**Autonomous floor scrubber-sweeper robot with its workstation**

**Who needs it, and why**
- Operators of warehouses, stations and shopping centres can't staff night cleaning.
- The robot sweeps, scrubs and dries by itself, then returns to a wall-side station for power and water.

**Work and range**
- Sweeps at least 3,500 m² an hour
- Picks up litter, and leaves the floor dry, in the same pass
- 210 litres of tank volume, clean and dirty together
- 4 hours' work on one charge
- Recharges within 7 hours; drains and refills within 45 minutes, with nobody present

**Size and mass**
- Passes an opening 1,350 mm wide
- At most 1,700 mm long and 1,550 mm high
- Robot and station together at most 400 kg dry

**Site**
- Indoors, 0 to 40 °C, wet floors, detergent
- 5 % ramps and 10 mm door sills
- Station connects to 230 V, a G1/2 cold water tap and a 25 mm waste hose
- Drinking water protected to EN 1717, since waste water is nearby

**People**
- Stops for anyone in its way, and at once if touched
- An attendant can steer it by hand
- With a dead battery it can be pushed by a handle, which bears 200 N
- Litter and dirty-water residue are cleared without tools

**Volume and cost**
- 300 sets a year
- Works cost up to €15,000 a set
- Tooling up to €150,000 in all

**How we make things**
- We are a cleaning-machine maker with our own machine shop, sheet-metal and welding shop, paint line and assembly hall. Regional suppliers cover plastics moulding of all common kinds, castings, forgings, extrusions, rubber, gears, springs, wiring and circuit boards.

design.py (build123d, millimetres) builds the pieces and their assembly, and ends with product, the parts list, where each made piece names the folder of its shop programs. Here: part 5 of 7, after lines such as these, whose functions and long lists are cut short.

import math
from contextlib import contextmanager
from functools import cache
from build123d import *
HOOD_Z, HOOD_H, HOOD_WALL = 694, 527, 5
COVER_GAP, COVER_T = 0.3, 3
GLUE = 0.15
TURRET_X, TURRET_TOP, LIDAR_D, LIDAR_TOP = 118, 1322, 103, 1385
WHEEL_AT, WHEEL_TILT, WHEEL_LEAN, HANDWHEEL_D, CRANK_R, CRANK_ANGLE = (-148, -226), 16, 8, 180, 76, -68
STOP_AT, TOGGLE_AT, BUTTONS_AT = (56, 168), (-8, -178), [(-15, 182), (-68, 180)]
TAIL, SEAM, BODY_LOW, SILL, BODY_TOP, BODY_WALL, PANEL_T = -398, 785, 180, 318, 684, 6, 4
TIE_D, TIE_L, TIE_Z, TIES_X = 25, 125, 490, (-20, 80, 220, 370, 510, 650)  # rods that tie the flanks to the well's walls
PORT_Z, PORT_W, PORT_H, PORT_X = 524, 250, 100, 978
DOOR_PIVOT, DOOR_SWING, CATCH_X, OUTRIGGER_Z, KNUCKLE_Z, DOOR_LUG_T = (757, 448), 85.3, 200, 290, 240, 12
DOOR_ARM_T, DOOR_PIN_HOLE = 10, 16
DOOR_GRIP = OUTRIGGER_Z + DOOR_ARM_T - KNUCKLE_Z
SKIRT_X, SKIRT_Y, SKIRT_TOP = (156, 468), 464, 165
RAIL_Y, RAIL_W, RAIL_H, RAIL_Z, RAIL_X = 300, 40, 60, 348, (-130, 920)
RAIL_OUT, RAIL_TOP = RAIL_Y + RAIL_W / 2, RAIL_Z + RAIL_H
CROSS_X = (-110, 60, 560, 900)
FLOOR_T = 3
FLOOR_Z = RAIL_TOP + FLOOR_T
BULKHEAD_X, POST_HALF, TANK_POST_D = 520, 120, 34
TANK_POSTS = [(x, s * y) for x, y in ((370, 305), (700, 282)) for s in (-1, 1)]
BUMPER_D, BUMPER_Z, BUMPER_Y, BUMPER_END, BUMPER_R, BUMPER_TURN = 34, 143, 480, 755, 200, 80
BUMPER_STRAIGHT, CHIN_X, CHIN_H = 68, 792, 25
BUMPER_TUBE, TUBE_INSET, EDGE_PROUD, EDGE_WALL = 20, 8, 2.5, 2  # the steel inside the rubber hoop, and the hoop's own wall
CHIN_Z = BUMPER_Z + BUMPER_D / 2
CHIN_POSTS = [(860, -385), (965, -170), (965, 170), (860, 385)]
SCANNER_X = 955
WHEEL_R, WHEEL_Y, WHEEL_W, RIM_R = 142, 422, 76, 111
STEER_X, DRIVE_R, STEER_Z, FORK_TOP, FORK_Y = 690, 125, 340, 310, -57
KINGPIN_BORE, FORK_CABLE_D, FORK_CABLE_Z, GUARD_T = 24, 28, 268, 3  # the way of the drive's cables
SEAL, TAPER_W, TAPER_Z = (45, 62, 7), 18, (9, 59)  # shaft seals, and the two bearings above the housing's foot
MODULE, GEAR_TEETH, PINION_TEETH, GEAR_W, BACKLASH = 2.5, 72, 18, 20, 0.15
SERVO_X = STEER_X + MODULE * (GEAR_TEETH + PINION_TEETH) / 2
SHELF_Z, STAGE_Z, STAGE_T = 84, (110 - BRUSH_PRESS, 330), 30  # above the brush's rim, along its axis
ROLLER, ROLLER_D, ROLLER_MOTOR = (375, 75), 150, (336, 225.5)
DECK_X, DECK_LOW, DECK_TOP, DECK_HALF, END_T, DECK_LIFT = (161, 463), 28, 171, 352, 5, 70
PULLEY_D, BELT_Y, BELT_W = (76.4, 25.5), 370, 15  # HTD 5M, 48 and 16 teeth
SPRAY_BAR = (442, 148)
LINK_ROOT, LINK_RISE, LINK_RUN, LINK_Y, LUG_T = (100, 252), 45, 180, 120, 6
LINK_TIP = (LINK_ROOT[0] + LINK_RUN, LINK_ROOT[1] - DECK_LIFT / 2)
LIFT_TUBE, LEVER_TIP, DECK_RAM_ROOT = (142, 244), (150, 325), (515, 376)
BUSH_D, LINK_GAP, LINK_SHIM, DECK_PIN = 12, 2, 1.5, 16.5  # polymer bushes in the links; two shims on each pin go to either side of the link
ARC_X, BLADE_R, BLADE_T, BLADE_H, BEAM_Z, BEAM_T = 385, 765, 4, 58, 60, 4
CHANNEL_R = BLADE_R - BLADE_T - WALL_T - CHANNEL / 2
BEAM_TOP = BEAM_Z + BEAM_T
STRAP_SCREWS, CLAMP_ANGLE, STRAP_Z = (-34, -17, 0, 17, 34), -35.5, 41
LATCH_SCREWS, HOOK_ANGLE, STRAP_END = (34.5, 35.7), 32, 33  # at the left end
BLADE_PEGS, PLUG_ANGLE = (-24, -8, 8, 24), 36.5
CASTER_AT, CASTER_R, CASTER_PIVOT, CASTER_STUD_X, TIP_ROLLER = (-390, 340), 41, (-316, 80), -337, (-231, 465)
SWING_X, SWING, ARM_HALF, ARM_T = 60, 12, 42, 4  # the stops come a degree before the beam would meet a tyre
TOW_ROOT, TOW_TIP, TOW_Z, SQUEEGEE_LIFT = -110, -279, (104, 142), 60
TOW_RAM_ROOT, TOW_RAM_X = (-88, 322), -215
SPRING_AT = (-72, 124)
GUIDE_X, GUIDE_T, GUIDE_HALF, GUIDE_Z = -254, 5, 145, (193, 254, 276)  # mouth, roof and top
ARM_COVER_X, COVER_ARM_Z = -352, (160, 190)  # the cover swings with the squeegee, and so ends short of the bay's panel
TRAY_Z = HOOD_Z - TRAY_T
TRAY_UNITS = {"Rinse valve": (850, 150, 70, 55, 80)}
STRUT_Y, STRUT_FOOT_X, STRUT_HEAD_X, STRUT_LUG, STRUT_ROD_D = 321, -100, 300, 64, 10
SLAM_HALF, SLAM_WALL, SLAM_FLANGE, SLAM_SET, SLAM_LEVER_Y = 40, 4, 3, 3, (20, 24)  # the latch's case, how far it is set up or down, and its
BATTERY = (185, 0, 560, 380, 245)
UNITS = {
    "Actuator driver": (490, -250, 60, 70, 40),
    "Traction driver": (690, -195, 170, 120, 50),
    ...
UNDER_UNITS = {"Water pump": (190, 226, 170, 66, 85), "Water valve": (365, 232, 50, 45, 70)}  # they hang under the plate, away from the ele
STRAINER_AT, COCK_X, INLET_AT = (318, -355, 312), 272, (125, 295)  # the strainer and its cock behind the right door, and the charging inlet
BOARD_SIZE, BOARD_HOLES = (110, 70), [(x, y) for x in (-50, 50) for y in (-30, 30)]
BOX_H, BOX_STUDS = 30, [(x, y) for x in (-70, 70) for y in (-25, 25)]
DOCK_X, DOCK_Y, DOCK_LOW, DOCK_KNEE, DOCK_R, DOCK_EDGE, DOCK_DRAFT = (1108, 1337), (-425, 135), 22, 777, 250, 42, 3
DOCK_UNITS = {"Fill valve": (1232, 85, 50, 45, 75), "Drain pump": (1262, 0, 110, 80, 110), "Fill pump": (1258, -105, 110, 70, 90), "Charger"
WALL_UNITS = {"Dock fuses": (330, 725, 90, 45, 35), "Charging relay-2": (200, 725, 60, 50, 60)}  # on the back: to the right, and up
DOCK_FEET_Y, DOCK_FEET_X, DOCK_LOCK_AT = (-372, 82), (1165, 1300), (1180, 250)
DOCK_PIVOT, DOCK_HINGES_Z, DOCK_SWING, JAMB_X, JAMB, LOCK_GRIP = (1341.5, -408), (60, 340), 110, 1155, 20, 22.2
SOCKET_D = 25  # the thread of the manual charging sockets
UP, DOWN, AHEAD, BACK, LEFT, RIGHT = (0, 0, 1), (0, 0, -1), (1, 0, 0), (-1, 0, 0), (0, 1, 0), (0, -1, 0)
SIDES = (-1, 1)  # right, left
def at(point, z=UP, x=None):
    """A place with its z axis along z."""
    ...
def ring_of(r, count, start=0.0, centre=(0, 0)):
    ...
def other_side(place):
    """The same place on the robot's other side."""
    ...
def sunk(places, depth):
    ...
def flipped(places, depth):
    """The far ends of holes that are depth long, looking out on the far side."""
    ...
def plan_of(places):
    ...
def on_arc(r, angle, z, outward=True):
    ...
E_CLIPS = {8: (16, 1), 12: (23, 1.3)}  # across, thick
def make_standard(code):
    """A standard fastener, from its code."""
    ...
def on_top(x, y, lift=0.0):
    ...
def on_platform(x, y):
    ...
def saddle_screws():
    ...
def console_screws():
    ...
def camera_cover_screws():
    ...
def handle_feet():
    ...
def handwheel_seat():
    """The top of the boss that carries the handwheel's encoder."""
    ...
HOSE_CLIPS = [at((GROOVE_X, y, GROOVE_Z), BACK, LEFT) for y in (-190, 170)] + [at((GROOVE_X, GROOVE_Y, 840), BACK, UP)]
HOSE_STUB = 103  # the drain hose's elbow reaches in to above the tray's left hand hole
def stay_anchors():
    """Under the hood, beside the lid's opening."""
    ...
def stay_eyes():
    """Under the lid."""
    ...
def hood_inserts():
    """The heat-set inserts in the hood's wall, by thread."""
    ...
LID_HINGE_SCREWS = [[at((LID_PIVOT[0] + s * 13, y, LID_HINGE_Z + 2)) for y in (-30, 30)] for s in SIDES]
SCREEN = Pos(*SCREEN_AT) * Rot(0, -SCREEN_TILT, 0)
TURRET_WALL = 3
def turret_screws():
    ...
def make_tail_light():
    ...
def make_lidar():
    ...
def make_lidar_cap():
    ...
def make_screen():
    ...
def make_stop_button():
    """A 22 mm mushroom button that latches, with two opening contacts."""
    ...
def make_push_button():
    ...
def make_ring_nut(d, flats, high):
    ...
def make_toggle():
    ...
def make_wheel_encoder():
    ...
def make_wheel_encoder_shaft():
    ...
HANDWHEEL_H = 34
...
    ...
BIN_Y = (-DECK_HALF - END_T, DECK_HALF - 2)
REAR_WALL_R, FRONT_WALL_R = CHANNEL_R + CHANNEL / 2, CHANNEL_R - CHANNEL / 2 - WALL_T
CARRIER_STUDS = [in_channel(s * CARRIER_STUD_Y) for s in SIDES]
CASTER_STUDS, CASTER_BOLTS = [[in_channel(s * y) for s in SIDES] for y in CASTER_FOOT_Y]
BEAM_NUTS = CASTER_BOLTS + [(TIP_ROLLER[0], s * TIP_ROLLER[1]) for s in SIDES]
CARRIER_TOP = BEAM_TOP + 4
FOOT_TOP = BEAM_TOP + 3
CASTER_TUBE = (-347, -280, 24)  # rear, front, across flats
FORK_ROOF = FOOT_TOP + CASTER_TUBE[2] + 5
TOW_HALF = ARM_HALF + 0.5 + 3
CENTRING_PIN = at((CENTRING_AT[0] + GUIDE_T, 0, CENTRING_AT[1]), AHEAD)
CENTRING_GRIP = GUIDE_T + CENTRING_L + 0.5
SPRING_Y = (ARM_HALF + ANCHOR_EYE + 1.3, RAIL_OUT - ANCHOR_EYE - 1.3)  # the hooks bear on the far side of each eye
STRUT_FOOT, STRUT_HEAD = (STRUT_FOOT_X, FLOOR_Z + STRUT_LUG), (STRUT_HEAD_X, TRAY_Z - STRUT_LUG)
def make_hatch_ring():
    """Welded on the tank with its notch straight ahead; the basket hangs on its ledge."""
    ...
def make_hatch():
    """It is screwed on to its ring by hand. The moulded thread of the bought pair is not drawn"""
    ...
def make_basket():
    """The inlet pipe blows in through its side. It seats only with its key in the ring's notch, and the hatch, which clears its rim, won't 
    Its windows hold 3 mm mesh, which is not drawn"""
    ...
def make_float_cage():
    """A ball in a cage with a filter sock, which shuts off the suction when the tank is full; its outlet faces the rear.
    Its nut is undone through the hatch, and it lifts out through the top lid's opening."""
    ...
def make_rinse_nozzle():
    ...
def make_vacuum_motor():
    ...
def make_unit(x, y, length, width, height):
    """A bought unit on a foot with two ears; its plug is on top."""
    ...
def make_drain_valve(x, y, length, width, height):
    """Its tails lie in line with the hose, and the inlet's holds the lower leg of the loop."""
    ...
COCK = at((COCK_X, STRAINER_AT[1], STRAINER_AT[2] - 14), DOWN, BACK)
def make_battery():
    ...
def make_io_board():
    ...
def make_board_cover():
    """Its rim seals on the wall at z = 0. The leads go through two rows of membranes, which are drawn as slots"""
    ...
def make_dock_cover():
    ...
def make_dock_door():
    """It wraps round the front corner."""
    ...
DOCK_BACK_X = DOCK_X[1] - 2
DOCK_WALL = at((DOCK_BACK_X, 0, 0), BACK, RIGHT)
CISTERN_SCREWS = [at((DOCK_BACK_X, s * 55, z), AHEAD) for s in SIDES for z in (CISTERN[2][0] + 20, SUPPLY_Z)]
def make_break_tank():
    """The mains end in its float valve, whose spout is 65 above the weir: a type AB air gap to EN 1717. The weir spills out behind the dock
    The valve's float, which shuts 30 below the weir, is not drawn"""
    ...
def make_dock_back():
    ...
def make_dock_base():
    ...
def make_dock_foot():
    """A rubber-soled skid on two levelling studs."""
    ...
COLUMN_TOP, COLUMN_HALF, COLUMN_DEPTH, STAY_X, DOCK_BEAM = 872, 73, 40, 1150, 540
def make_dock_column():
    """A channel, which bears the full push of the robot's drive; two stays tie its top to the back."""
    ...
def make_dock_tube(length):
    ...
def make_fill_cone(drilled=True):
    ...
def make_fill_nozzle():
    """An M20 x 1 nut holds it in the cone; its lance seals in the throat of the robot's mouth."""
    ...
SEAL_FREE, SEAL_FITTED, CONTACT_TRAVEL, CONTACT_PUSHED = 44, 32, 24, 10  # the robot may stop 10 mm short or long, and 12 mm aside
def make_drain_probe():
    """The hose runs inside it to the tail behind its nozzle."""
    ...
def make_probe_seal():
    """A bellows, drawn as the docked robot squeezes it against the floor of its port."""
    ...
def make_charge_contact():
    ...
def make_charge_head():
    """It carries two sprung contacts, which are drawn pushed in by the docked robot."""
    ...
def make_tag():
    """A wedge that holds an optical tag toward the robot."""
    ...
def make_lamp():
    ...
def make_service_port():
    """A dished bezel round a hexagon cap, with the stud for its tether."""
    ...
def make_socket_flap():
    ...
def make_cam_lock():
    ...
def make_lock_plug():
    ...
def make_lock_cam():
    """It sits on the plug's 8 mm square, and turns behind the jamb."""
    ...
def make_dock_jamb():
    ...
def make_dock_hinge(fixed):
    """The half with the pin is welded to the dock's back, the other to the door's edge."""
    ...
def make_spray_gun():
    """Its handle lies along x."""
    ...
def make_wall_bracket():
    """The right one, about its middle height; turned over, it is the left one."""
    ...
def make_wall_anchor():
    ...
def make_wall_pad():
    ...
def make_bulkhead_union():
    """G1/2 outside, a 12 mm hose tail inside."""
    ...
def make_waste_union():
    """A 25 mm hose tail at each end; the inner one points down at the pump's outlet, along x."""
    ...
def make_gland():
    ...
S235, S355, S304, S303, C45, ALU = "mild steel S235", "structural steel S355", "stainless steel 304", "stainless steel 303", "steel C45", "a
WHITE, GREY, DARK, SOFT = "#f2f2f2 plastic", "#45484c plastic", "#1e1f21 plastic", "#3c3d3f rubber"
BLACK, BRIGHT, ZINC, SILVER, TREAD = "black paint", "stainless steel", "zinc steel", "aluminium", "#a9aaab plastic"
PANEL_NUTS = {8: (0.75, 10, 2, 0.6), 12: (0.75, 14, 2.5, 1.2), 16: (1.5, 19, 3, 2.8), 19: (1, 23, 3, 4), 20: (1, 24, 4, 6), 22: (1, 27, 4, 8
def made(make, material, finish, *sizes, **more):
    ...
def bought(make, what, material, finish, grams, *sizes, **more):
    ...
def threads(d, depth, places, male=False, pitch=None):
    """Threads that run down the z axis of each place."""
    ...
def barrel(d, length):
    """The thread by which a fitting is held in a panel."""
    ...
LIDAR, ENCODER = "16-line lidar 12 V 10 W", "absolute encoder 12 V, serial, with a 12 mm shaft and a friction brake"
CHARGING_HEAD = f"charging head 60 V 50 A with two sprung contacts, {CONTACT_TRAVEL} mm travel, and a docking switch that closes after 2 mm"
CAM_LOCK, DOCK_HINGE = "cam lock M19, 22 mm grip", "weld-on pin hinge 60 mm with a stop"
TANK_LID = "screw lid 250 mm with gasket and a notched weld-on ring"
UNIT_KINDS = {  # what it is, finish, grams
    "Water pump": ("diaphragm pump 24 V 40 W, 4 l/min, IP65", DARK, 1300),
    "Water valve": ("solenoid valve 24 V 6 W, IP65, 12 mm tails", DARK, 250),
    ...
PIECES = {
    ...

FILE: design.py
    "Hatch ring": bought(make_hatch_ring, TANK_LID, "HDPE", DARK, 250),
    "Tank hatch": bought(make_hatch, TANK_LID, "PP", DARK, 450),
    "Debris basket": bought(make_basket, "keyed tank strainer basket 250 mm, 3 mm mesh", "PP", DARK, 300),
    "Float valve": bought(make_float_cage, "ball float shut-off with filter and gasket, M50, 38 mm tail", "PP", DARK, 110, threads=barrel(50, 19)),
    "Rinse nozzle": bought(make_rinse_nozzle, "tank rinsing nozzle with check valve and gasket, M16, 12 mm tail", "acetal (POM)", DARK, 8, threads=barrel(16, 19)),
    "Vacuum motor": bought(make_vacuum_motor, "three-stage bypass vacuum motor 36 V 500 W, 17 kPa", ALU, SILVER, 2700, threads=threads(6, 8, [at((x, y, 0), DOWN) for x, y in ring_of(60, 3)])),
    "Drain hose": bought(make_drain_hose, "drain hose 38 mm with elbow and stopper", "rubber EPDM", SOFT, 480),
    "Hose clip": bought(make_clip, "spring clip for 42 mm hose", "stainless spring steel 301", BRIGHT, 14, 42, 26),
    "Fill mouth": bought(make_fill_mouth, "self-closing filling grommet 50 mm for a 16 mm lance, 2 bar, 12 mm tail", "silicone", "#f2f2f2 rubber", 55),
    "Tail light": bought(make_tail_light, "flexible LED strip 24 V 6 W", "PVC", "white plastic", 35),
    # Electrics and sensors
    "Battery": bought(make_battery, "lithium iron phosphate battery 36 V 200 Ah with protection board, thermistors, a two-pole plug and an input that switches it on and off", S235, "#2b4a7a paint", 62000),
    **{name: bought(make_unit, what, ALU if finish == SILVER else "PA6", finish, grams, *{**UNITS, **UNDER_UNITS, **TRAY_UNITS, **DOCK_UNITS, **WALL_UNITS}[name]) for name, (what, finish, grams) in UNIT_KINDS.items()},
    "Drain valve": bought(make_drain_valve, "full-bore motor ball valve 24 V 5 W, 25 mm tails", "PA6", DARK, 650, *UNITS["Drain valve"]),
    "IO board": made(make_io_board, "FR4", "green"),
    "Board cover": bought(make_board_cover, "flanged cover 124 x 84 x 30 with gasket and membrane entries, IP65", "ABS", GREY, 65),
    "Lidar": bought(make_lidar, LIDAR, "PC", "#1d3a10 plastic", 700, threads=threads(6, 10, [at((0, 0, 0), DOWN)])),
    "Lidar cap": bought(make_lidar_cap, LIDAR, ALU, SILVER, 130),
    "Scanner": bought(make_scanner, "single-line safety lidar 12 V 3 W with two protective-field outputs and inputs that choose the field", "PC", DARK, 150, threads=threads(4, 8, [at((0, s * 20, 0), DOWN) for s in SIDES])),
    "Depth camera": bought(make_depth_camera, "depth camera, USB 5 V 2 W", ALU, DARK, 45),
    "Rear radar": bought(make_radar, "60 GHz presence radar 12 V 1 W, 120 degree field, potted", "PC", DARK, 12),
    "Nose camera": bought(make_nose_camera, "stereo camera module, USB 5 V 2 W", ALU, DARK, 20),
    "White sonar": bought(make_sonar, "twin ultrasonic sensor 12 V, M16", "ABS", WHITE, 25, threads=barrel(16, 14)),
    "Black sonar": bought(make_sonar, "twin ultrasonic sensor 12 V, M16", "ABS", DARK, 25, threads=barrel(16, 14)),
    "Docking sensor": bought(make_push_button, "infrared docking transceiver 24 V, CAN, M22", "PC", DARK, 20, threads=barrel(22, 24)),
    "Screen": bought(make_screen, "touch screen 12 V 8 W, 12 inch, bonded", "glass", "#0c0c0e plastic", 550),
    "Stop button": bought(make_stop_button, "emergency stop button 22 mm, two opening contacts", "PA6", "#d8202a plastic", 45, threads=barrel(22, 26)),
    "Push button": bought(make_push_button, "push button 22 mm 24 V", S303, BRIGHT, 30, threads=barrel(22, 24)),
    "Toggle switch": bought(make_toggle, "toggle switch 24 V 3 A, M12", S303, BRIGHT, 8, threads=barrel(12, 16)),
    "Handwheel encoder": bought(make_wheel_encoder, ENCODER, ALU, DARK, 150, threads=threads(20, 8, [Pos(0, 0, 5)], True, 1)),
    "Handwheel encoder shaft": bought(make_wheel_encoder_shaft, ENCODER, S303, BRIGHT, 40),
    **{f"Panel nut M{d}": bought(make_ring_nut, f"panel nut M{d} x {pitch}", "brass C360", "chrome", grams, d, flats, high, threads=threads(d, high, [Pos(0, 0, high)], pitch=pitch)) for d, (pitch, flats, high, grams) in PANEL_NUTS.items()},
    # Workstation
    "Dock cover": made(make_dock_cover, "ABS", WHITE),
    "Dock door": made(make_dock_door, S235, "#f2f2f2 paint"),
    "Dock back": made(make_dock_back, S235, "#f2f2f2 paint"),
    "Dock base": made(make_dock_base, S235, "#f2f2f2 paint"),
    "Dock column": made(make_dock_column, S235, "#f2f2f2 paint"),
    "Dock jamb": made(make_dock_jamb, S235, "#f2f2f2 paint"),
    "Dock stay": made(make_dock_tube, S235, "#f2f2f2 paint", DOCK_BACK_X - STAY_X),
    "Dock beam": made(make_dock_tube, S235, "#f2f2f2 paint", DOCK_BEAM),
    "Wall bracket": made(make_wall_bracket, S235, BLACK),
    "Fill cone": made(make_fill_cone, "ABS", "#c9cacc plastic"),
    "Fill nozzle": made(make_fill_nozzle, "acetal (POM)", GREY, threads=threads(20, 11.5, [Pos(0, 0, -2.5)], True, 1)),
    "Drain probe": made(make_drain_probe, "ABS", GREY),
    "Tag holder": made(make_tag, "ABS", WHITE),
    "Charging head": bought(make_charge_head, CHARGING_HEAD, "PA6", GREY, 600),
    "Charging contact": bought(make_charge_contact, CHARGING_HEAD, "brass C360", "brass", 150),
    "Probe seal": bought(make_probe_seal, f"bellows cup 52 x {SEAL_FREE} for a 25 mm tube", "silicone", SOFT, 20),
    "Dock foot": bought(make_dock_foot, "levelling skid, two M8", S304, BRIGHT, 450, threads=threads(8, 14, [Pos(s * (DOCK_FEET_X[1] - DOCK_FEET_X[0]) / 2, 0, DOCK_LOW - 4) for s in SIDES])),
    "Dock lamp": bought(make_lamp, "LED indicator 24 V, M8", "PC", "#c8c8c8 plastic", 3, threads=barrel(8, 12)),
    "Service port": bought(make_service_port, "CAN service socket with cap, M16", "PA6", "#d8d8d8 plastic", 25, threads=barrel(16, 16)),
    "Socket flap": bought(make_socket_flap, "touch-proof charging socket 60 V 50 A with flap, M25", "PA6", "#e4e4e4 plastic", 90, threads=barrel(SOCKET_D, 20)),
    "Cam lock": bought(make_cam_lock, CAM_LOCK, "zinc", "chrome", 60, threads=barrel(19, 20)),
    "Cam lock plug": bought(make_lock_plug, CAM_LOCK, "zinc", "chrome", 25, threads=threads(6, 12, [at((0, 0, -LOCK_GRIP - 2.3), DOWN)])),
    "Lock cam": bought(make_lock_cam, "straight cam 35 mm with an 8 mm square hole", S235, ZINC, 13),
    "Dock hinge pin": bought(make_dock_hinge, DOCK_HINGE, S235, "#f2f2f2 paint", 26, True),
    "Dock hinge sleeve": bought(make_dock_hinge, DOCK_HINGE, S235, "#f2f2f2 paint", 16, False),
    "Spray gun": bought(make_spray_gun, "hand spray gun G1/2", "ABS", WHITE, 120),
    "Gun clip": bought(make_clip, "spring clip for a 22 mm handle", "PA6", WHITE, 4, 22, 16, flexible=True),
    "Wall anchor": bought(make_wall_anchor, "wedge anchor M8 x 66 with nut and washer", C45, ZINC, 35, threads=threads(8, 20, [Pos()], True)),
    "Wall pad": bought(make_wall_pad, "adjustable rubber buffer M6", "rubber NR", SOFT, 60, threads=threads(6, 14, [Pos()], True)),
    "Bulkhead union": bought(make_bulkhead_union, "bulkhead union M20, G1/2 to 12 mm hose", "brass C360", "brass", 60, threads=barrel(20, 8)),
    "Waste union": bought(make_waste_union, "bulkhead elbow M32 for 25 mm hose", "PP", DARK, 40, threads=barrel(32, 10)),
    "Break tank": bought(make_break_tank, "break tank 2 l with a G1/2 float valve and a type AB air gap, 12 mm outlet", "PP", GREY, 650, threads=threads(5, 8, CISTERN_SCREWS)),
    "Mains gland": bought(make_gland, "cable gland M16 with strain relief", "PA6", DARK, 8, threads=barrel(16, 8)),
}
FASTENERS = {"ISO4762": "Cap screw", "ISO7380": "Button screw", "ISO4017": "Bolt", "TAPPING": "Tapping screw", "ISO4026": "Set screw", "ISO4032": "Nut", "ISO7040": "Nyloc nut", "DIN315": "Wing nut",
             "DIN6799": "E-clip", "STANDOFF": "Standoff", "STUD": "Stud", "ISO2338": "Dowel", "CLINCH": "Clinch nut", "INSERT": "Short insert", "FOOT": "Buffer", "MAGNET": "Magnet"}


# ---------------------------------------------------------------- putting it together
PLACES, BODIES, JOINS, BENCHES = {}, {}, [], [[]]
HERE = [Pos()]
DOOR_PINS = [Pos(DOOR_PIVOT[0], s * DOOR_PIVOT[1], OUTRIGGER_Z + DOOR_ARM_T) for s in SIDES]


def note(name, body, places, **joins):
    """Lists copies of a piece on a body (or one body each), with their joins; gives their names."""
    first = len(PLACES.setdefault(name, []))
    PLACES[name] += places
    names = [f"{name}-{first + k + 1}" for k in range(len(places))]
    for k, copy in enumerate(names):
        BODIES.setdefault(body if isinstance(body, str) else body[k], []).append(copy)
        for how, others in joins.items():
            mine = others[k * len(others) // len(names)] if isinstance(others, list) else others
            JOINS.extend([copy, other, how] for other in ([mine] if isinstance(mine, str) else mine))
    return names


def step(names, way, travel, path=None):
    """A step of the order: straight in from the side way, or along a path, given from its place outward."""
    BENCHES[-1].append({"put": names, "path": path} if path else {"put": names, "from": [round(v, 5) for v in Vector(way).normalized()], "travel": travel})


def fit(name, body, places=HERE, way=None, travel=60, path=None, **joins):
    """Puts copies in along a path, or from the side way, or else each down its own z axis."""
    names = note(name, body, places, **joins)
    ways = [tuple(round(v, 5) for v in way or Plane(p).z_dir) for p in places]
    for w in dict.fromkeys(ways):
        step([n for n, v in zip(names, ways) if v == w], w, travel, path)
    return names


def fit_unit(parts, way, travel=60, path=None, **joins):
    """A bought unit of several parts (name, body, place); the joins are those of the first."""
    names = [note(name, body, [place], **(joins if k == 0 else {}))[0] for k, (name, body, place) in enumerate(parts)]
    step(names, way, travel, path)
    return names


def fasten(code, body, places, way=None, finish=BRIGHT, **joins):
    """Standard parts, by their code. Screws in metal go in with a medium threadlocker, unless they have a nyloc nut."""
    kind, size = code.split()
    name = f"{FASTENERS[kind]} {size}"
    PIECES[name] = make_standard, (code,), {"bought": code} if kind in ("FOOT", "MAGNET", "INSERT") else {"bought": code, "finish": finish}
    return fit(name, body, places, way, 12 + float([*size.split("x"), 20][1]), **joins)


def clinch(d, body, places, sheet):
    fasten(f"CLINCH M{d}", body, places, press=sheet)


@contextmanager
def bench(name, way=None, travel=0, path=None):
    """What is fitted inside is built aside, and then put in as one."""
    BENCHES.append([])
    yield
    steps = BENCHES.pop()
    BENCHES[-1].append({"group": name, "steps": steps})
    step(["@" + name], way, travel, path)


def along(place, axis=UP):
    return tuple(Plane(place).from_local_coords(Vector(axis)) - place.position)


def pin(grip, body, point, way):
    """A pivot pin with its head toward way, and its clip."""
    place = at(point, way)
    clip(grip, body, place, *fit(f"Pin {grip:g}", body, [place], travel=grip + 8))


def clip(grip, body, place, pin_name, groove=8):
    fasten(f"DIN6799 {groove}", body, [place * Pos(0, 0, -grip - 0.22 - E_CLIPS[groove][1])], along(place, BACK), snap=pin_name)

def fit_bearing(name, bodies, place, way, **joins):
    return fit_unit([(f"{name} {ring} ring", body, place) for ring, body in zip(("outer", "inner"), bodies)], way, 30, **joins)


def sideways(y, x=0, z=0):
    return [Pos(x, s * y, z) for s in SIDES]


def weld_frame():
    middle, rails = RAIL_Z + RAIL_H / 2, ("Rail-1", "Rail-2")
    across = lambda xs: [Pos(x, 0, middle) * Rot(0, 0, 90) for x in xs]
    fit("Rail", "frame", sideways(RAIL_Y, sum(RAIL_X) / 2, middle))
    fit("Cross member", "frame", across(x for x in CROSS_X if x != SWING_X), UP, 80, weld=rails)
    fit("Swing member", "frame", across([SWING_X]), UP, 80, weld=rails)
    fit("Swing pin", "frame", [Pos(SWING_X, 0, 0)], DOWN, 70, weld="Swing member-1")
    with bench("floor", UP, 20):
        fit("Floor plate", "frame", weld=rails)
        for d, points in floor_nuts().items():
            clinch(d, "frame", [at((x, y, RAIL_TOP), DOWN) for x, y in points], "Floor plate-1")
        clinch(5, "frame", [Pos(x, y, FLOOR_Z) for x, y in UNDER_NUTS], "Floor plate-1")
    posts = fit("Tank post", "frame", [Pos(x, y, FLOOR_Z) for x, y in TANK_POSTS], weld="Floor plate-1")
    fit("Steering plate", "frame", HERE, DOWN, weld=("Cross member-2", "Cross member-3"))
    fit("Link hanger", "frame", sideways(LINK_Y), DOWN, weld="Swing member-1")
    fit("Ram lug", "frame", HERE, DOWN, weld="Cross member-2")
    fit("Centring guide", "frame", HERE, BACK, weld="Cross member-1")
    with bench("axle", DOWN, 330):
        fit("Axle tube", "frame", [at((0, 0, WHEEL_R), LEFT)])
        for s, rail in zip(SIDES, rails):
            fit("Swing stop", "frame", [Pos(0, s * SWING_STOP_Y, 0)], (0, s, 0), 300, weld="Axle tube-1")
            fit("Axle plate", "frame", [Pos(0, s * (RAIL_OUT + 4), 0)], (0, s, 0), weld=("Axle tube-1", rail))
            fit("Stub axle", "frame", [at((0, s * WHEEL_Y, WHEEL_R), (0, s, 0))], weld="Axle tube-1")
    fit("Brush hanger", "frame", sideways(RAIL_OUT + LUG_T / 2), DOWN, weld=list(rails))
    for s, name, rail in zip(SIDES, ("Strainer hanger", "Inlet hanger"), rails):
        fit(name, "frame", [Pos(0, s * (RAIL_OUT + LUG_T / 2), 0)], DOWN, weld=rail)
    for name, x in (("Outrigger", CATCH_X), ("Door arm", DOOR_PIVOT[0])):
        fit(name, "frame", [Pos(x, 0, 0) * Rot(0, 0, 90 - 90 * s) for s in SIDES], DOWN, weld=list(rails))
    fit("Door pin", "frame", DOOR_PINS, travel=80, weld=["Door arm-1", "Door arm-2"])
    hangers = fit("Chin hanger", "frame", sideways(RAIL_OUT + LUG_T / 2), DOWN, weld=list(rails))
    fit("Chin plate", "frame", HERE, DOWN, weld=tuple(hangers))
    fit("Bumper", "frame", HERE, DOWN, weld="Chin plate-1")
    fit("Bumper plug", "frame", [at((TUBE_END, s * (BUMPER_Y - TUBE_INSET), TUBE_Z), BACK) for s in SIDES], travel=20, press="Bumper-1")
    fit("Tube plug", "frame", [Pos(x, y, TRAY_Z - 3) for x, y in TANK_POSTS], travel=20, press=posts)
    fit("Grommet 40", "frame", [Pos(x, y, FLOOR_Z) for x, y in CABLE_HOLES], travel=10, press="Floor plate-1")
    fit("Safety edge", "frame", HERE, AHEAD, 320, glue="Bumper-1")
    fasten("STANDOFF M4x25", "frame", [Pos(x, y, CHIN_Z) for x, y in CHIN_POSTS], DOWN, press="Chin plate-1")
    fit("Scanner", "frame", [Pos(SCANNER_X, 0, CHIN_Z + 4)])
    fasten("ISO7380 M4x10", "frame", [at((x, y, CHIN_Z), DOWN) for x, y in SCANNER_SCREWS])
    fit("Chin cover", "frame", travel=40)
    fasten("ISO7380 M4x10", "frame", [Pos(x, y, CHIN_Z + CHIN_H + 3.1) for x, y in CHIN_POSTS])
    panel_mount("Door catch", "frame", [Pos(CATCH_X, s * DOOR_PIVOT[1], OUTRIGGER_Z + 5) * Rot(0, 0, 90 - 90 * s) for s in SIDES], 5)


def fit_steering():
    axis, servo = Pos(STEER_X, 0, 0), Pos(SERVO_X, 0, RAIL_Z)
    top, housing = axis * Pos(0, 0, FORK_TOP), axis * Pos(0, 0, STEER_Z)
    with bench("steering head", UP, 100):
        fit("Steering housing", "frame", [housing])
        fit_bearing("Steering bearing", ("frame", "fork"), housing * Pos(0, 0, TAPER_Z[0]), DOWN, press="Steering housing-1")
        fit_bearing("Steering bearing", ("frame", "fork"), housing * Pos(0, 0, TAPER_Z[1]), UP, press="Steering housing-1")
        fit("Steering seal", "frame", [housing * at((0, 0, SEAL[2]), DOWN), housing * Pos(0, 0, HOUSING_TOP - SEAL[2])], travel=12, press="Steering housing-1")
        fit("Grease nipple", "frame", [housing * NIPPLE], travel=10)
    fasten("ISO4762 M10x20", "frame", [housing * Pos(x, y, 18) for x, y in HOUSING_SCREWS])
    with bench("steered wheel", DOWN, 430):
        fit("Fork", "fork", [axis])
        fit("Kingpin", "fork", [top], weld="Fork-1")
        fit("Cable guard", "fork", [axis], DOWN, weld="Fork-1")
        fit(f"Grommet {FORK_CABLE_D}", "fork", flipped([axis * FORK_CABLE], 10), travel=16, press="Fork-1")
        fit("Steering gear", "fork", [top], travel=120)
        fasten("ISO7380 M8x30", "fork", [top * Pos(x, y * 0.8, GEAR_W) for x, y in GEAR_SCREWS])
        with bench("wheel drive", LEFT, 240):
            wheel = at((STEER_X, 0, DRIVE_R), LEFT)
            fit_unit([("Drive motor", "fork", axis), ("Drive hub", "drive wheel", wheel), ("Brake lever", "brake release", axis * BRAKE_FACE)], UP)
            fit("Drive tyre", "drive wheel", [wheel], travel=100, glue="Drive hub-1")
        fasten("ISO4762 M8x20", "fork", [axis * at((x, FORK_Y - 10, z), RIGHT) for x, z in DRIVE_SCREWS])
    JOINS.append(["Steering bearing inner ring-1", "Kingpin-1", "press"])
    fit("Seal ring", "fork", [housing * Pos(0, 0, TAPER_Z[1] + TAPER_W)], travel=30)
    fit("Lock nut", "fork", [housing * Pos(0, 0, TAPER_Z[1] + TAPER_W + SEAL_RING)], travel=20)
    with bench("steering servo", UP, 120):
        shaft = servo * Rot(0, 0, 180 / PINION_TEETH)
        pinion = shaft * Pos(0, 0, FORK_TOP + 1 - RAIL_Z)
        fit_unit([("Steering servo", "frame", servo), ("Steering servo shaft", "pinion", shaft)], UP)
        fit("Steering pinion", "pinion", [pinion], DOWN)
        fasten("ISO4026 M5x6", "pinion", [pinion * PINION_SET * Pos(0, 0, -1)])
    fasten("ISO4762 M6x16", "frame", [servo * Pos(x, y, 8) for x, y in SERVO_SCREWS])


def fit_board(place, body, wall, t):
    """On a wall that is t thick."""
    fasten("STANDOFF M3x10", body, [place * Pos(x, y, -10) for x, y in BOARD_HOLES], along(place, DOWN), press=wall)
    fasten("STUD M4x12", body, [place * Pos(x, y, -10) for x, y in BOX_STUDS], along(place, DOWN), press=wall)
    fit("IO board", body, [place], travel=20)
    fasten("ISO7380 M3x6", body, [place * Pos(x, y, 1.6) for x, y in BOARD_HOLES])
    fit("Board cover", body, [place * Pos(0, 0, t - 10)], travel=35)
    fasten("ISO4032 M4", body, [place * Pos(x, y, t - 7) for x, y in BOX_STUDS])


UNIT_BASES = [(UNITS, Pos(0, 0, FLOOR_Z)), (UNDER_UNITS, UNDER_FLOOR), (TRAY_UNITS, Pos(0, 0, HOOD_Z)), (DOCK_UNITS, Pos(0, 0, DOCK_LOW)), (WALL_UNITS, DOCK_WALL)]


def unit_at(name):
    """A unit's place and its sizes."""
    return next((base * Pos(*units[name][:2]), *units[name][2:]) for units, base in UNIT_BASES if name in units)


def fit_units(units, body, past_column=False):
    """The dock's units, and then their screws, go in beside its column."""
    _, lane, _, _, tallest = DOCK_UNITS["Charger"]
    detour = lambda place, lift: [(0, 0, lift), (0, lane - 10 - place.position.Y, 0), (-300, 0, 0)] if past_column else None
    for name, (place, _, _, high) in zip(units, map(unit_at, units)):
        fit(name.split("-")[0], body, [place], travel=high + 10, path=detour(place, 10))
    for place, length, _, _ in map(unit_at, units):
        fasten("ISO7380 M5x10", body, [place * Pos(x, y, 3) for x, y in ears(0, 0, length)], path=detour(place, tallest + 30))


INLET = at((INLET_AT[0], RAIL_OUT + LUG_T, INLET_AT[1]), LEFT)


def fit_under_floor():
    fit_units(UNDER_UNITS, "frame")
    fit_unit([("Strainer", "frame", Pos()), ("Cock lever", "stop cock", COCK)], RIGHT)
    fasten("ISO7380 M5x10", "frame", [at((x, -RAIL_OUT - LUG_T - 3, z), RIGHT) for x, z in STRAINER_SCREWS])
    panel_mount("Socket flap", "frame", [INLET], LUG_T)


def fit_electrics():
    fit("Bulkhead", "frame")
    with bench("nose post", UP, 60):
        clinch(5, "frame", flipped(PORT_SCREWS, PORT_WALL + 3), *fit("Nose post", "frame"))
        clinch(6, "frame", flipped(SLAM_SCREWS, SLAM_FLANGE + 3), "Nose post-1")
    fasten("ISO7380 M6x10", "frame", [Pos(x, y, FLOOR_Z + 3) for x, y in POST_SCREWS])
    fasten("FOOT 20x6", "frame", [at((x - 19, s * 70, BUFFER_Z), DOWN) for x in (BULKHEAD_X, PORT_X) for s in SIDES], UP, glue=["Bulkhead-1", "Nose post-1"])
    fit("Battery", "frame", [Pos(*BATTERY[:2], FLOOR_Z)], travel=280)
    fasten("ISO7380 M6x12", "frame", [Pos(x, y, FLOOR_Z + 4) for x, y in BATTERY_SCREWS])
    fit_units(UNITS, "frame")
    fit_board(BOARD, "frame", "Bulkhead-1", 3)


def fit_body():
    with bench("body", UP, 560):
        fit("Body", "frame")
        fit("Insert M8", "frame", BODY_INSERTS, travel=30, weld="Body-1")
        fit("Insert M6", "frame", HINGE_INSERTS + BAY_INSERTS + CEILING_INSERTS, travel=30, weld="Body-1")
        fit("Small hose tail", "frame", BODY_TAILS, travel=20, weld="Body-1")
        for tie in ties():
            fit("Tank tie", "frame", [tie], along(tie, DOWN), TIE_L + 5, weld="Body-1")
        fit("Overflow pipe", "frame", sunk([OVERFLOW], -20), travel=290, weld="Body-1")
        fit("Level switch", "frame", [FULL_SWITCH], travel=80, press="Body-1")
        fit("Filler neck", "frame", travel=20, weld="Body-1")
        fit("Filler cap", "frame", [CAP], travel=20)
        fit("Sump neck", "frame", [SUMP], travel=20, weld="Body-1")
        fit("Sump cap", "frame", [SUMP * Pos(0, 0, 14.77)], travel=20)
        grommets = fit("Tank grommet", "frame", GAUGE_HOLES, travel=15, press="Body-1")
        fit("Level gauge", "frame", HERE, RIGHT, 20, press=tuple(grommets))
        fit("Bay spacer", "frame", BAY_INSERTS, travel=10)
        with bench("bay panel", BACK, 120):
            fit("Bay panel", "frame")
            fit("Bay wedge", "frame", sideways(WEDGE_Y, BAY_FACE), BACK)
            with bench("bay eye", BACK, 60):
                fit("Bay eye", "frame", [Pos(BAY_FACE, 0, 0)])
                fit("Rear radar", "frame", [RADAR], AHEAD, glue="Bay eye-1")
            fasten("TAPPING 3.5x13", "frame", [at((BAY_FACE + 2, y, z), AHEAD) for y, z in WEDGE_SCREWS + EYE_SCREWS])
        fit("Large washer", "frame", sunk(BAY_INSERTS, -BAY_SPACER - 2), travel=10)
        fasten("ISO7380 M6x16", "frame", sunk(BAY_INSERTS, -BAY_SPACER - 3.6))
        fasten("ISO7380 M6x12", "frame", CEILING_INSERTS)
    fasten("ISO4762 M8x16", "frame", sunk(BODY_INSERTS, -FLOOR_T))
    fit("Panel bracket", "frame", panel_brackets())
    fasten("ISO7380 M5x12", "frame", [b * Pos(x, y, BRACKET_T) for b in panel_brackets() for x, y in BRACKET_FOOT])


def fit_nose():
    with bench("nose", AHEAD, 280):
        fit("Nose", "frame")
        fit("Port cup", "frame", HERE, BACK, glue="Nose-1")
        fit("Charging bar", "frame", BARS, travel=20)
        fasten("ISO7380 M5x10", "frame", BAR_SCREWS)
        fit("Terminal post", "frame", TERMINALS, travel=20)
        for name, z in (("Cable lug", POST_H), ("Spring washer", POST_H + 2)):
            fit(name, "frame", sunk(TERMINALS, -z), travel=10)
        fasten("ISO4017 M6x12", "frame", sunk(TERMINALS, -POST_H - 3.5))
        fit("Head light", "frame", HERE, AHEAD, 170, glue="Nose-1")
        panel_mount("Black sonar", "frame", sonars()[2:], PANEL_T + 0.3)
        panel_mount("Docking sensor", "frame", [on_nose(*NOSE_LENS, 0.02)], PANEL_T + 0.1)
    fasten("ISO7380 M5x8", "frame", PORT_SCREWS)
    fit("Service door", "frame", HERE, LEFT)
    fasten("ISO7380 M5x10", "frame", panel_screws())


def panel_mount(name, body, places, wall):
    """A threaded fitting, and its nut behind the wall."""
    fit(name, body, places, travel=35)
    fit(f"Panel nut M{PIECES[name][2]['threads'][0]['d']}", body, flipped(places, wall), travel=45)


def fit_side_brush(side, hand):
    f, lift, brush = brush_frame(side), f"{hand} brush lift", f"{hand} brush"
    with bench(f"{hand} side brush", along(f, DOWN), 260):
        fit_unit([("Lift stage", "frame", f), ("Lift table", lift, f)], UP)
        with bench(f"{hand} brush bracket", along(f, LEFT), 30):
            bracket = fit("Brush bracket", lift, [f])
            fit("Brush gusset", lift, [f * Pos(s * 38, 0, 0) for s in SIDES], weld=bracket)
        fasten("ISO4762 M5x10", lift, [f * at((x, TABLE_Y + 4, z), LEFT) for x, z in TABLE_SCREWS])
        fit_unit([("Brush motor", lift, f), ("Brush motor shaft", brush, f)], along(f))
        fasten("ISO7380 M5x10", lift, [f * at((x, y, SHELF_Z), DOWN) for x, y in BRUSH_MOTOR_SCREWS])
        fit("Brush hub", brush, [f], along(f, DOWN), 30)
        fasten("ISO4026 M6x10", brush, [f * BRUSH_SET * Pos(0, 0, -1)])
        fit("Side brush", brush, [f], along(f, DOWN))
        fasten("ISO7380 M6x16", brush, [f * at((x, y, 44), DOWN) for x, y in BRUSH_SCREWS])
    fasten("ISO4762 M5x12", "frame", [f * at((x, STAGE_BACK - LUG_T, z), RIGHT) for x, z in STAGE_SCREWS])
    step(BENCHES[-1].pop()["put"], None, 0, [(0, -side * 95, 0), (0, 0, -300)])


def fit_deck():
    across = lambda point, y, way=LEFT, x=None: at((point[0], y, point[1]), way, x)
    plate = DECK_HALF + END_T
    case, ram = ram_frames(DECK_RAM_ROOT, LEVER_TIP)
    fit_unit([("Deck actuator", "deck actuator", case), ("Deck actuator rod", "deck actuator rod", ram)], DOWN, 400)
    pin(22, "deck actuator", (DECK_RAM_ROOT[0], 11, DECK_RAM_ROOT[1]), LEFT)

    def bushes(side, body, link, rise):
        ends = [at((x, side * (DECK_LINK_Y - LUG_T / 2), z + rise), (0, -side, 0)) for x, z in (LINK_ROOT, LINK_TIP)]
        fit("Link bush", body, ends, travel=10, press=link)

    def link_pins(body, point, way):
        for side, rise in [(s, rise) for s in SIDES for rise in (0, LINK_RISE)]:
            head = at((point[0], side * (LINK_Y + LUG_T / 2), point[1] + rise), (0, side, 0))
            fit("Link shim", body, flipped([head], LUG_T), way, 35)
            name, = fit(f"Pin {DECK_PIN}", body, [head], travel=DECK_PIN + 8)
            fit("Link shim", body, flipped([head], DECK_PIN + 0.1 - LINK_SHIM), travel=10)
            clip(DECK_PIN, body, head, name)

    with bench("lifting shaft", DOWN, 200):
        fit("Lift tube", "lower deck links", [across(LIFT_TUBE, 0)])
        fit("Lift lever", "lower deck links", HERE, LEFT, 130, weld="Lift tube-1")
        for s, link in zip(SIDES, fit("Deck link", "lower deck links", sideways(DECK_LINK_Y, *LINK_ROOT), DOWN, weld="Lift tube-1")):
            bushes(s, "lower deck links", link, 0)
    for s, upper in zip(SIDES, ("right upper deck link", "left upper deck link")):
        with bench(upper, AHEAD, 60):
            bushes(s, upper, *fit("Deck link", upper, [Pos(LINK_ROOT[0], s * DECK_LINK_Y, LINK_ROOT[1] + LINK_RISE)]), LINK_RISE)
    link_pins("frame", LINK_ROOT, BACK)
    pin(22, "deck actuator rod", (LEVER_TIP[0], 11, LEVER_TIP[1]), LEFT)
    with bench("deck", DOWN, 300):
        clinch(5, "deck", flipped([FLAP * Pos(*xy) for xy in RAMP_HOLES], 2), *fit("Deck housing", "deck"))
        fit("Drive end plate", "deck", [Pos(0, plate - END_T / 2, 0)], LEFT, weld="Deck housing-1")
        fit("Open end plate", "deck", [Pos(0, END_T / 2 - plate, 0)], RIGHT, weld="Deck housing-1")
        fit("Deck lug", "deck", sideways(LINK_Y), weld="Deck housing-1")
        fit("Spray bar", "deck", [Pos(SPRAY_BAR[0], 0, SPRAY_BAR[1])], LEFT, 740, weld=("Drive end plate-1", "Open end plate-1"))
        fit("Ramp bar", "deck", [RAMP], DOWN, weld=("Drive end plate-1", "Open end plate-1"))
        fit("Ramp lip", "deck", [RAMP], DOWN)
        fit("Ramp strap", "deck", [RAMP], travel=15)
        fasten("ISO7380 M5x12", "deck", [RAMP * Pos(x, y, 5) for x, y in RAMP_HOLES])
        fit("Deck flap", "deck", [FLAP], travel=15)
        fit("Ramp strap", "deck", [FLAP], travel=15)
        fasten("ISO7380 M5x10", "deck", [FLAP * Pos(x, y, 5) for x, y in RAMP_HOLES])
        fasten("MAGNET 20x4", "deck", [across(BIN_MAGNET, DECK_HALF)], glue="Drive end plate-1")

        def bearing_cup(side, y):
            cup = across(ROLLER, y, (0, side, 0), (-side, 0, 0))
            with bench(f"bearing cup {side + 2}", (0, side, 0), 20):
                fit_bearing("Roller bearing", ("deck", "roller"), cup * Pos(0, 0, -3.5), (0, -side, 0), press=fit("Bearing cup", "deck", [cup]))
            fasten("ISO7380 M5x10", "deck", [cup * Pos(x, y, 5) for x, y in ring_of(29, 3, 90)])

        bearing_cup(1, plate)
        fit("Roller shaft", "roller", [across(ROLLER, 0)], RIGHT, 780)
        fit("Roller", "roller", [across(ROLLER, 0)], RIGHT, 730)
        fit("Idler plate", "deck", [Pos(0, -plate - END_T / 2, 0)], RIGHT, 20)
        fasten("ISO7380 M5x10", "deck", [across(s, -plate - END_T, RIGHT) for s in IDLER_SCREWS])
        bearing_cup(-1, -plate - END_T)
        JOINS.append(["Roller bearing inner ring-1", "Roller shaft-1", "press"])
        motor = across(ROLLER_MOTOR, DECK_HALF) * Rot(0, 0, -BELT_LEAN)
        fit_unit([("Roller motor", "deck", motor), ("Roller motor shaft", "roller motor", motor)], None, path=[(0, -45, 0), (0, 0, 110)])
        fasten("ISO7380 M6x12", "deck", [across(s, plate) for s in MOTOR_SCREWS])
        fit("Roller pulley", "roller", [across(ROLLER, BELT_Y)], travel=35)
        fasten(f"ISO2338 {CROSS_PIN}x{2 * PULLEY_HUB[0]}", "roller", flipped([across(ROLLER, BELT_Y) * pulley_screw(0)], 0), BACK, press=("Roller shaft-1", "Roller pulley-1"))
        fit("Motor pulley", "roller motor", [across(ROLLER_MOTOR, BELT_Y)], travel=35)
        fasten("ISO4026 M5x6", "roller motor", [across(ROLLER_MOTOR, BELT_Y) * pulley_screw(1) * Pos(0, 0, -0.5)])
        BENCHES[-1].append({"put": note("Belt", "deck", HERE), "in_place": "wound"})
        fit("Belt cover", "deck", HERE, LEFT)
        fasten("ISO7380 M5x8", "deck", [across(s, plate + 3) for s in BELT_COVER_SCREWS])
        with bench("bin", RIGHT, 720):
            fit("Bin", "bin")
            fit("Bin end", "bin", [Pos(0, BIN_Y[1] + 1, 0)], LEFT, weld="Bin-1")
            fit("Bin front", "bin", [Pos(0, BIN_Y[0] - 1, 0)], RIGHT, weld="Bin-1")
            fit("Bin knob", "bin", [across(BIN_MAGNET, BIN_Y[0] - 2, RIGHT)])
            fasten("ISO7380 M6x12", "bin", [across(BIN_MAGNET, BIN_Y[0])])
    link_pins("deck", LINK_TIP, AHEAD)


def fit_caster(side, hand):
    y, body = side * CASTER_AT[1], "squeegee"
    with bench(f"{hand} caster", UP, 40):
        foot = fit("Caster foot", body, [Pos(0, 0, BEAM_TOP + 1.5) * Rot(90 - 90 * side, 0, 0)])
        fit("Caster arm", body, [Pos(0, y, 0)], weld=foot)
        fasten("ISO4017 M6x45", body, [at((CASTER_STUD_X, y, FOOT_TOP), DOWN)])
        fit("Rubber washer", body, [Pos(CASTER_STUD_X, y, FORK_ROOF - 5.3)], travel=30)
        fit("Caster fork", body, [Pos(0, y, 0)])
        fit("Shim", body, [at((CASTER_PIVOT[0], y + s * CASTER_TUBE[2] / 2, CASTER_PIVOT[1]), (0, s, 0)) for s in SIDES], AHEAD, 25)
        fasten("DIN315 M6", body, [Pos(CASTER_STUD_X, y, FORK_ROOF)])
        with bench(f"{hand} caster wheel", DOWN, 70):
            fit("Guide wheel", f"{hand} caster", [at((CASTER_AT[0], y, CASTER_R), LEFT)])
            fit("Wheel sleeve", body, [at((CASTER_AT[0], y - 13, CASTER_R), LEFT)], travel=30)
        bolts = [at((x, y + side * 15, z), (0, side, 0)) for x, z in (CASTER_PIVOT, (CASTER_AT[0], CASTER_R))]
        fasten("ISO4017 M6x40", body, bolts)
        fasten("ISO7040 M6", body, flipped(bolts, 30))
    fasten("DIN315 M6", body, [Pos(*CASTER_STUDS[side > 0], FOOT_TOP) * Rot(0, 0, 20 * side)])
    fasten("ISO4017 M6x12", body, [Pos(*CASTER_BOLTS[side > 0], FOOT_TOP)])
    tip = Pos(TIP_ROLLER[0], side * TIP_ROLLER[1], BEAM_TOP)
    fit("Wheel sleeve", body, [tip], travel=30)
    fit("Guide wheel", f"{hand} wall roller", [tip * Pos(0, 0, 13)], travel=30)
    fit("Large washer", body, [tip * Pos(0, 0, 26)], travel=10)
    fasten("ISO4017 M6x35", body, [tip * Pos(0, 0, 27.6)])

def fit_squeegee():
    arm, body, pivot = "swing arm", "squeegee", Pos(SWING_X, 0, 0)
    with bench("squeegee", DOWN, 360):
        with bench("squeegee beam", DOWN, 20):
            fit("Beam plate", body)
            fasten("STUD M6x25", body, [Pos(x, y, BEAM_Z) for x, y in CARRIER_STUDS + CASTER_STUDS], DOWN, press="Beam plate-1")
            clinch(6, body, [at((x, y, BEAM_Z), DOWN) for x, y in BEAM_NUTS], "Beam plate-1")
            fit("Rear wall", body, HERE, DOWN, weld="Beam plate-1")
            fit("Front wall", body, HERE, DOWN, weld="Beam plate-1")
            fit("Channel plug", body, [Pos(ARC_X, 0) * Rot(0, 0, s * PLUG_ANGLE) * Pos(-CHANNEL_R, 0) for s in SIDES], DOWN, 70, glue=("Rear wall-1", "Front wall-1"))
            for name in ("Rear blade", "Front blade", "Front strap"):
                fit(name, body, HERE, DOWN)
            fasten("ISO4026 M4x8", body, [on_arc(BLADE_R - 0.2, a, STRAP_Z) for a in BLADE_PEGS])  # pegs for the rear blade
            fit("Rear strap", body, HERE, DOWN)
            clamp = [on_arc(BLADE_R + 2, CLAMP_ANGLE, STRAP_Z)]
            fit("Strap clamp", body, clamp, travel=20)
            fasten("ISO7380 M4x12", body, sunk(clamp, -2))
            fit("Strap latch", body, HERE, along(on_arc(BLADE_R, HOOK_ANGLE, 0)), 20)
            fasten("ISO7380 M4x10", body, [on_arc(BLADE_R + 2, a, STRAP_Z) for a in LATCH_SCREWS])
            fasten("ISO7380 M4x10", body, [on_arc(FRONT_WALL_R - BLADE_T - 2, a, STRAP_Z, False) for a in STRAP_SCREWS])
            fit_caster(-1, "right")
            fit_caster(1, "left")
        with bench("carrier", UP, 40):
            fit("Carrier plate", body)
            posts = fit("Carrier post", body, sideways(ARM_HALF - ARM_T / 2), weld="Carrier plate-1")
            fit("Cover plate", body, HERE, BACK, weld=tuple(posts))
        step(note("Suction shoe", body, HERE), None, 0, [(0, 0, 22), (-90, 0, 0)])
        fit("Large washer", body, [Pos(x, y, CARRIER_TOP + 3) for x, y in CARRIER_STUDS], travel=20)
        fasten("DIN315 M6", body, [Pos(x, y, CARRIER_TOP + 4.6) for x, y in CARRIER_STUDS])
        fit("Arm cover", body, [Pos(ARM_COVER_X, 0, 0)], BACK)
        fasten("TAPPING 3.5x13", body, [at((ARM_COVER_X + 3, y, z), AHEAD) for y, z in COVER_SCREWS])
        fit("Tow link", "lower tow link", [Pos(0, 0, TOW_Z[0])], AHEAD)
        pin(91, "lower tow link", (TOW_TIP, TOW_HALF, TOW_Z[0]), LEFT)
        with bench("upper tow link", AHEAD, 60):
            fit("Tow link", "upper tow link", [Pos(0, 0, TOW_Z[1])])
            fit("Centring post", "upper tow link", weld="Tow link-2")
            fit("Centring pin", "upper tow link", [CENTRING_PIN], travel=50, weld="Centring post-1")
            fit("Centring roller", "centring roller", flipped([CENTRING_PIN], GUIDE_T + 0.3), travel=45)
            clip(CENTRING_GRIP, "upper tow link", CENTRING_PIN, "Centring pin-1")
        pin(91, "upper tow link", (TOW_TIP, TOW_HALF, TOW_Z[1]), LEFT)
        with bench("swing arm", AHEAD, 60):
            fit("Swing web", arm)
            fit("Swing sleeve", arm, [pivot * Pos(0, 0, 84)], weld="Swing web-1")
            fit("Swing cheek", arm, sideways(ARM_HALF - ARM_T / 2), weld="Swing web-1")
            fit("Swing bush", arm, [pivot * Pos(0, 0, 168), pivot * at((0, 0, 84), DOWN)], travel=25, press="Swing sleeve-1")
            fit("Spring anchor", arm, [at((SPRING_AT[0], s * ARM_HALF, SPRING_AT[1]), (0, s, 0)) for s in SIDES], travel=10)
        for link, z in zip(("lower tow link", "upper tow link"), TOW_Z):
            pin(91, link, (TOW_ROOT, TOW_HALF, z), LEFT)
        case, ram = ram_frames(TOW_RAM_ROOT, (TOW_RAM_X, TOW_Z[1]), flip=-1)
        fit_unit([("Squeegee actuator", "squeegee actuator", case), ("Squeegee actuator rod", "squeegee actuator rod", ram)], UP)
        for owner, (x, z), half, grip in ((arm, TOW_RAM_ROOT, ARM_HALF - ARM_T, 84), ("upper tow link", (TOW_RAM_X, TOW_Z[1]), TOW_HALF - 3, 91)):
            fit("Actuator spacer", owner, [at((x, s * half, z), (0, -s, 0)) for s in SIDES], UP, 30)
            pin(grip, owner, (x, grip / 2, z), LEFT)
    fit("End washer", "frame", [pivot * at((0, 0, 81.8), DOWN)], travel=10)
    fasten("ISO7380 M8x16", "frame", [pivot * at((0, 0, 78.8), DOWN)])
    fit("Spring anchor", "frame", [at((SPRING_AT[0], s * RAIL_OUT, SPRING_AT[1]), (0, -s, 0)) for s in SIDES], travel=10)
    fit("Centring spring", "frame", [at((SPRING_AT[0], s * SPRING_Y[0], SPRING_AT[1]), (0, s, 0)) for s in SIDES], DOWN)


def fit_rear_wheel(side, hand):
    wheel, body = at((0, side * WHEEL_Y, WHEEL_R), (0, side, 0)), f"{hand} rear wheel"
    with bench(body, (0, side, 0), 100):
        hub = fit("Wheel hub", body, [wheel])
        fit("Rear tyre", body, [wheel], travel=80, glue=hub)
        fit_bearing("Wheel bearing", (body, "frame"), wheel * Pos(0, 0, -30), (0, -side, 0), press=hub)
        fit("Bearing spacer", "frame", [wheel * Pos(0, 0, -15)])
        fit_bearing("Wheel bearing", (body, "frame"), wheel * Pos(0, 0, 13), (0, side, 0), press=hub)
    fit("End washer", "frame", [wheel * Pos(0, 0, 28)], travel=15)
    fasten("ISO7380 M8x16", "frame", [wheel * Pos(0, 0, 31)])
    fit("Hub cap", body, [wheel], travel=20, press=hub)


def fit_door(side, hand):
    body, inward, name = f"{hand} door", (0, -side, 0), hand.capitalize()
    with bench(body, path=[(0, 0, -55), (-40, side * 200, 0)]):
        door = fit(f"{name} door", body)
        for part, heights in (("Door lug", LUG_Z), ("Skirt batten", [BATTEN_Z])):
            fit(part, body, [Pos(0, 0, z) * Rot(90 + 90 * side, 0, 0) for z in heights], inward, glue=door)
        fasten("MAGNET 12x3", body, [striker() if side < 0 else other_side(striker())], inward, glue=door)
        fit("Skirt", body, [Pos(0, side * (SKIRT_Y - 2), 0)], inward)
        fit("Skirt strip", body, [Pos(0, side * (SKIRT_Y - 5), 0)], inward)
        fasten("TAPPING 3.5x13", body, [at((x, side * (SKIRT_Y - 6), z), inward) for x, z in SKIRT_SCREWS])
    clip(DOOR_GRIP, "frame", DOOR_PINS[side > 0], f"Door pin-{1 + (side > 0)}", 12)


def fit_console():
    seat = handwheel_seat()
    shaft = seat * Rot(0, 0, CRANK_ANGLE)
    wheel = shaft * Pos(0, 0, 6)
    with bench("console", (-0.3, 0, 1), 220):
        fit("Console", "hood")
        fit("Screen", "hood", [SCREEN * Pos(0, 0, 0.05)], travel=20, glue="Console-1")
        fit("Tail light", "hood", HERE, (-1, 0, 0.5), glue="Console-1")
        panel_mount("Stop button", "hood", [on_platform(*STOP_AT)], COVER_T + 0.2)
        panel_mount("Push button", "hood", [on_platform(*xy) for xy in BUTTONS_AT], COVER_T + 0.2)
        panel_mount("Toggle switch", "hood", [on_platform(*TOGGLE_AT)], COVER_T + 0.2)
        with bench("turret", UP, 30):
            fit("Turret", "hood")
            fit_unit([(name, "hood", Pos(TURRET_X, 0, z)) for name, z in (("Lidar", TURRET_TOP), ("Lidar cap", LIDAR_TOP - 14))], UP)
            fasten("ISO7380 M6x12", "hood", [at((TURRET_X, 0, TURRET_TOP - TURRET_WALL), DOWN)])
        fasten("ISO7380 M3x10", "hood", turret_screws())
        fasten("ISO4032 M3", "hood", flipped(turret_screws(), TURRET_WALL + GLUE + COVER_T + 0.15))
        fit("Handwheel boss", "hood", HERE, along(seat), 30, glue="Console-1")
    fasten("ISO7380 M4x8", "hood", console_screws())
    fit("Handwheel saddle", "hood", HERE, along(seat, DOWN), 30)
    fit_unit([("Handwheel encoder", "hood", seat), ("Handwheel encoder shaft", "handwheel", shaft)], along(seat, DOWN), 80)
    fit("Panel nut M20", "hood", [seat], travel=35)
    fit("Handwheel", "handwheel", [wheel], travel=30)
    fasten("ISO4026 M5x10", "handwheel", [wheel * HANDWHEEL_SET * Pos(0, 0, -1.5)])
    fit("Crank", "handwheel", [wheel * Pos(CRANK_R, 0, HANDWHEEL_H)], travel=25)


def fit_hood_shell():
    fit("Hood", "hood")
    for d, places in hood_inserts().items():
        fasten(f"INSERT M{d}x{HOOD_WALL}", "hood", places, press="Hood-1")
    fit("Grab handle", "hood", HERE, along(handle_feet()[0]), 20)
    fit("Spring anchor", "hood", stay_anchors(), travel=10)
    fit("Large washer", "hood", flipped(handle_feet(), HOOD_WALL + 0.35), travel=10)
    fasten("ISO4762 M6x16", "hood", flipped(handle_feet(), HOOD_WALL + 1.95))
    fit_console()
    for side, name in zip(SIDES, ("Right", "Left")):
        mirrored = lambda place: place if side < 0 else other_side(place)
        with bench(f"{name.lower()} saddle", along(saddle_frame(side)), 100):
            saddle = fit(f"{name} saddle", "hood", [saddle_frame(side)])
            with bench(f"{name.lower()} pod", along(saddle_frame(side)), 30):
                pod = fit(f"{name} pod", "hood", [mirrored(POD)], glue=saddle)
                fit("Depth camera", "hood", [mirrored(POD * Pos(0, 0, -POD_WALL - 0.05))], along(mirrored(POD), DOWN), 80, glue=pod)
        fasten("ISO7380 M4x8", "hood", [mirrored(s) for s in saddle_screws()])
        panel_mount("White sonar", "hood", [sonars()[side > 0]], COVER_T + 0.45)
    with bench("camera cover", AHEAD, 80):
        fit("Camera cover", "hood")
        fit("Nose camera", "hood", [nose_camera() * Pos(0, 0, -0.05), nose_eye()], BACK, 40, glue="Camera cover-1")
    fasten("ISO7380 M4x8", "hood", camera_cover_screws())
    step(note("Fill mouth", "hood", [fill_mouth()], press="Hood-1"), None, 0, [along(fill_mouth(), (0, 0, 18)), (90, 0, 0)])
    clips = fit("Hose clip", "hood", HOSE_CLIPS)
    fasten("ISO7380 M4x6", "hood", sunk(HOSE_CLIPS, -1.2))
    fit("Drain hose", "hood", HERE, BACK, HOSE_STUB + 60, press="Hood-1", clamp=tuple(clips))
    with bench("top lid", UP, 60):
        fit("Top lid", "top lid")
        fit("Lid grip", "top lid", HERE, DOWN, glue="Top lid-1")
        fit("Stay eye", "top lid", stay_eyes(), travel=20, glue="Top lid-1")
        fit_unit([("Lid hinge leaf", "top lid", Pos()), ("Lid hinge foot", "hood", Pos())], UP, 20)
        fasten("ISO7380 M3x10", "top lid", LID_HINGE_SCREWS[1])
        fasten("ISO4032 M3", "top lid", [at(on_top(*xy).position + Vector(0, 0, COVER_GAP - 0.15), DOWN) for xy in plan_of(LID_HINGE_SCREWS[1])])
    fasten("ISO7380 M3x10", "hood", LID_HINGE_SCREWS[0])


def fit_strut(side, hand):
    """It is pinned to both its brackets on the bench, and goes in with the hood. Its foot is screwed on from below while the hood is held open, so that it is never compressed by hand."""
    tube, ram = ram_frames(STRUT_FOOT, STRUT_HEAD, side * STRUT_Y)
    with bench(f"{hand} strut", DOWN, 40):
        fit_unit([("Gas strut", f"{hand} strut", tube), ("Gas strut rod", f"{hand} strut rod", ram), *[("Locking tube", "strut lock", ram)] * (side < 0)], UP)
        for body, place, point in (("frame", STRUT_FEET[side > 0], STRUT_FOOT), ("hood", STRUT_HEADS[side > 0], STRUT_HEAD)):
            with bench(f"{hand} strut bracket on the {body}", (0, side, 0), 20):
                clinch(6, body, [place * Pos(x, y, 4) for x, y in STRUT_SCREWS], *fit("Strut bracket", body, [place]))
            pin(12.5, body, (point[0], side * (STRUT_Y + 8.5), point[1]), (0, side, 0))
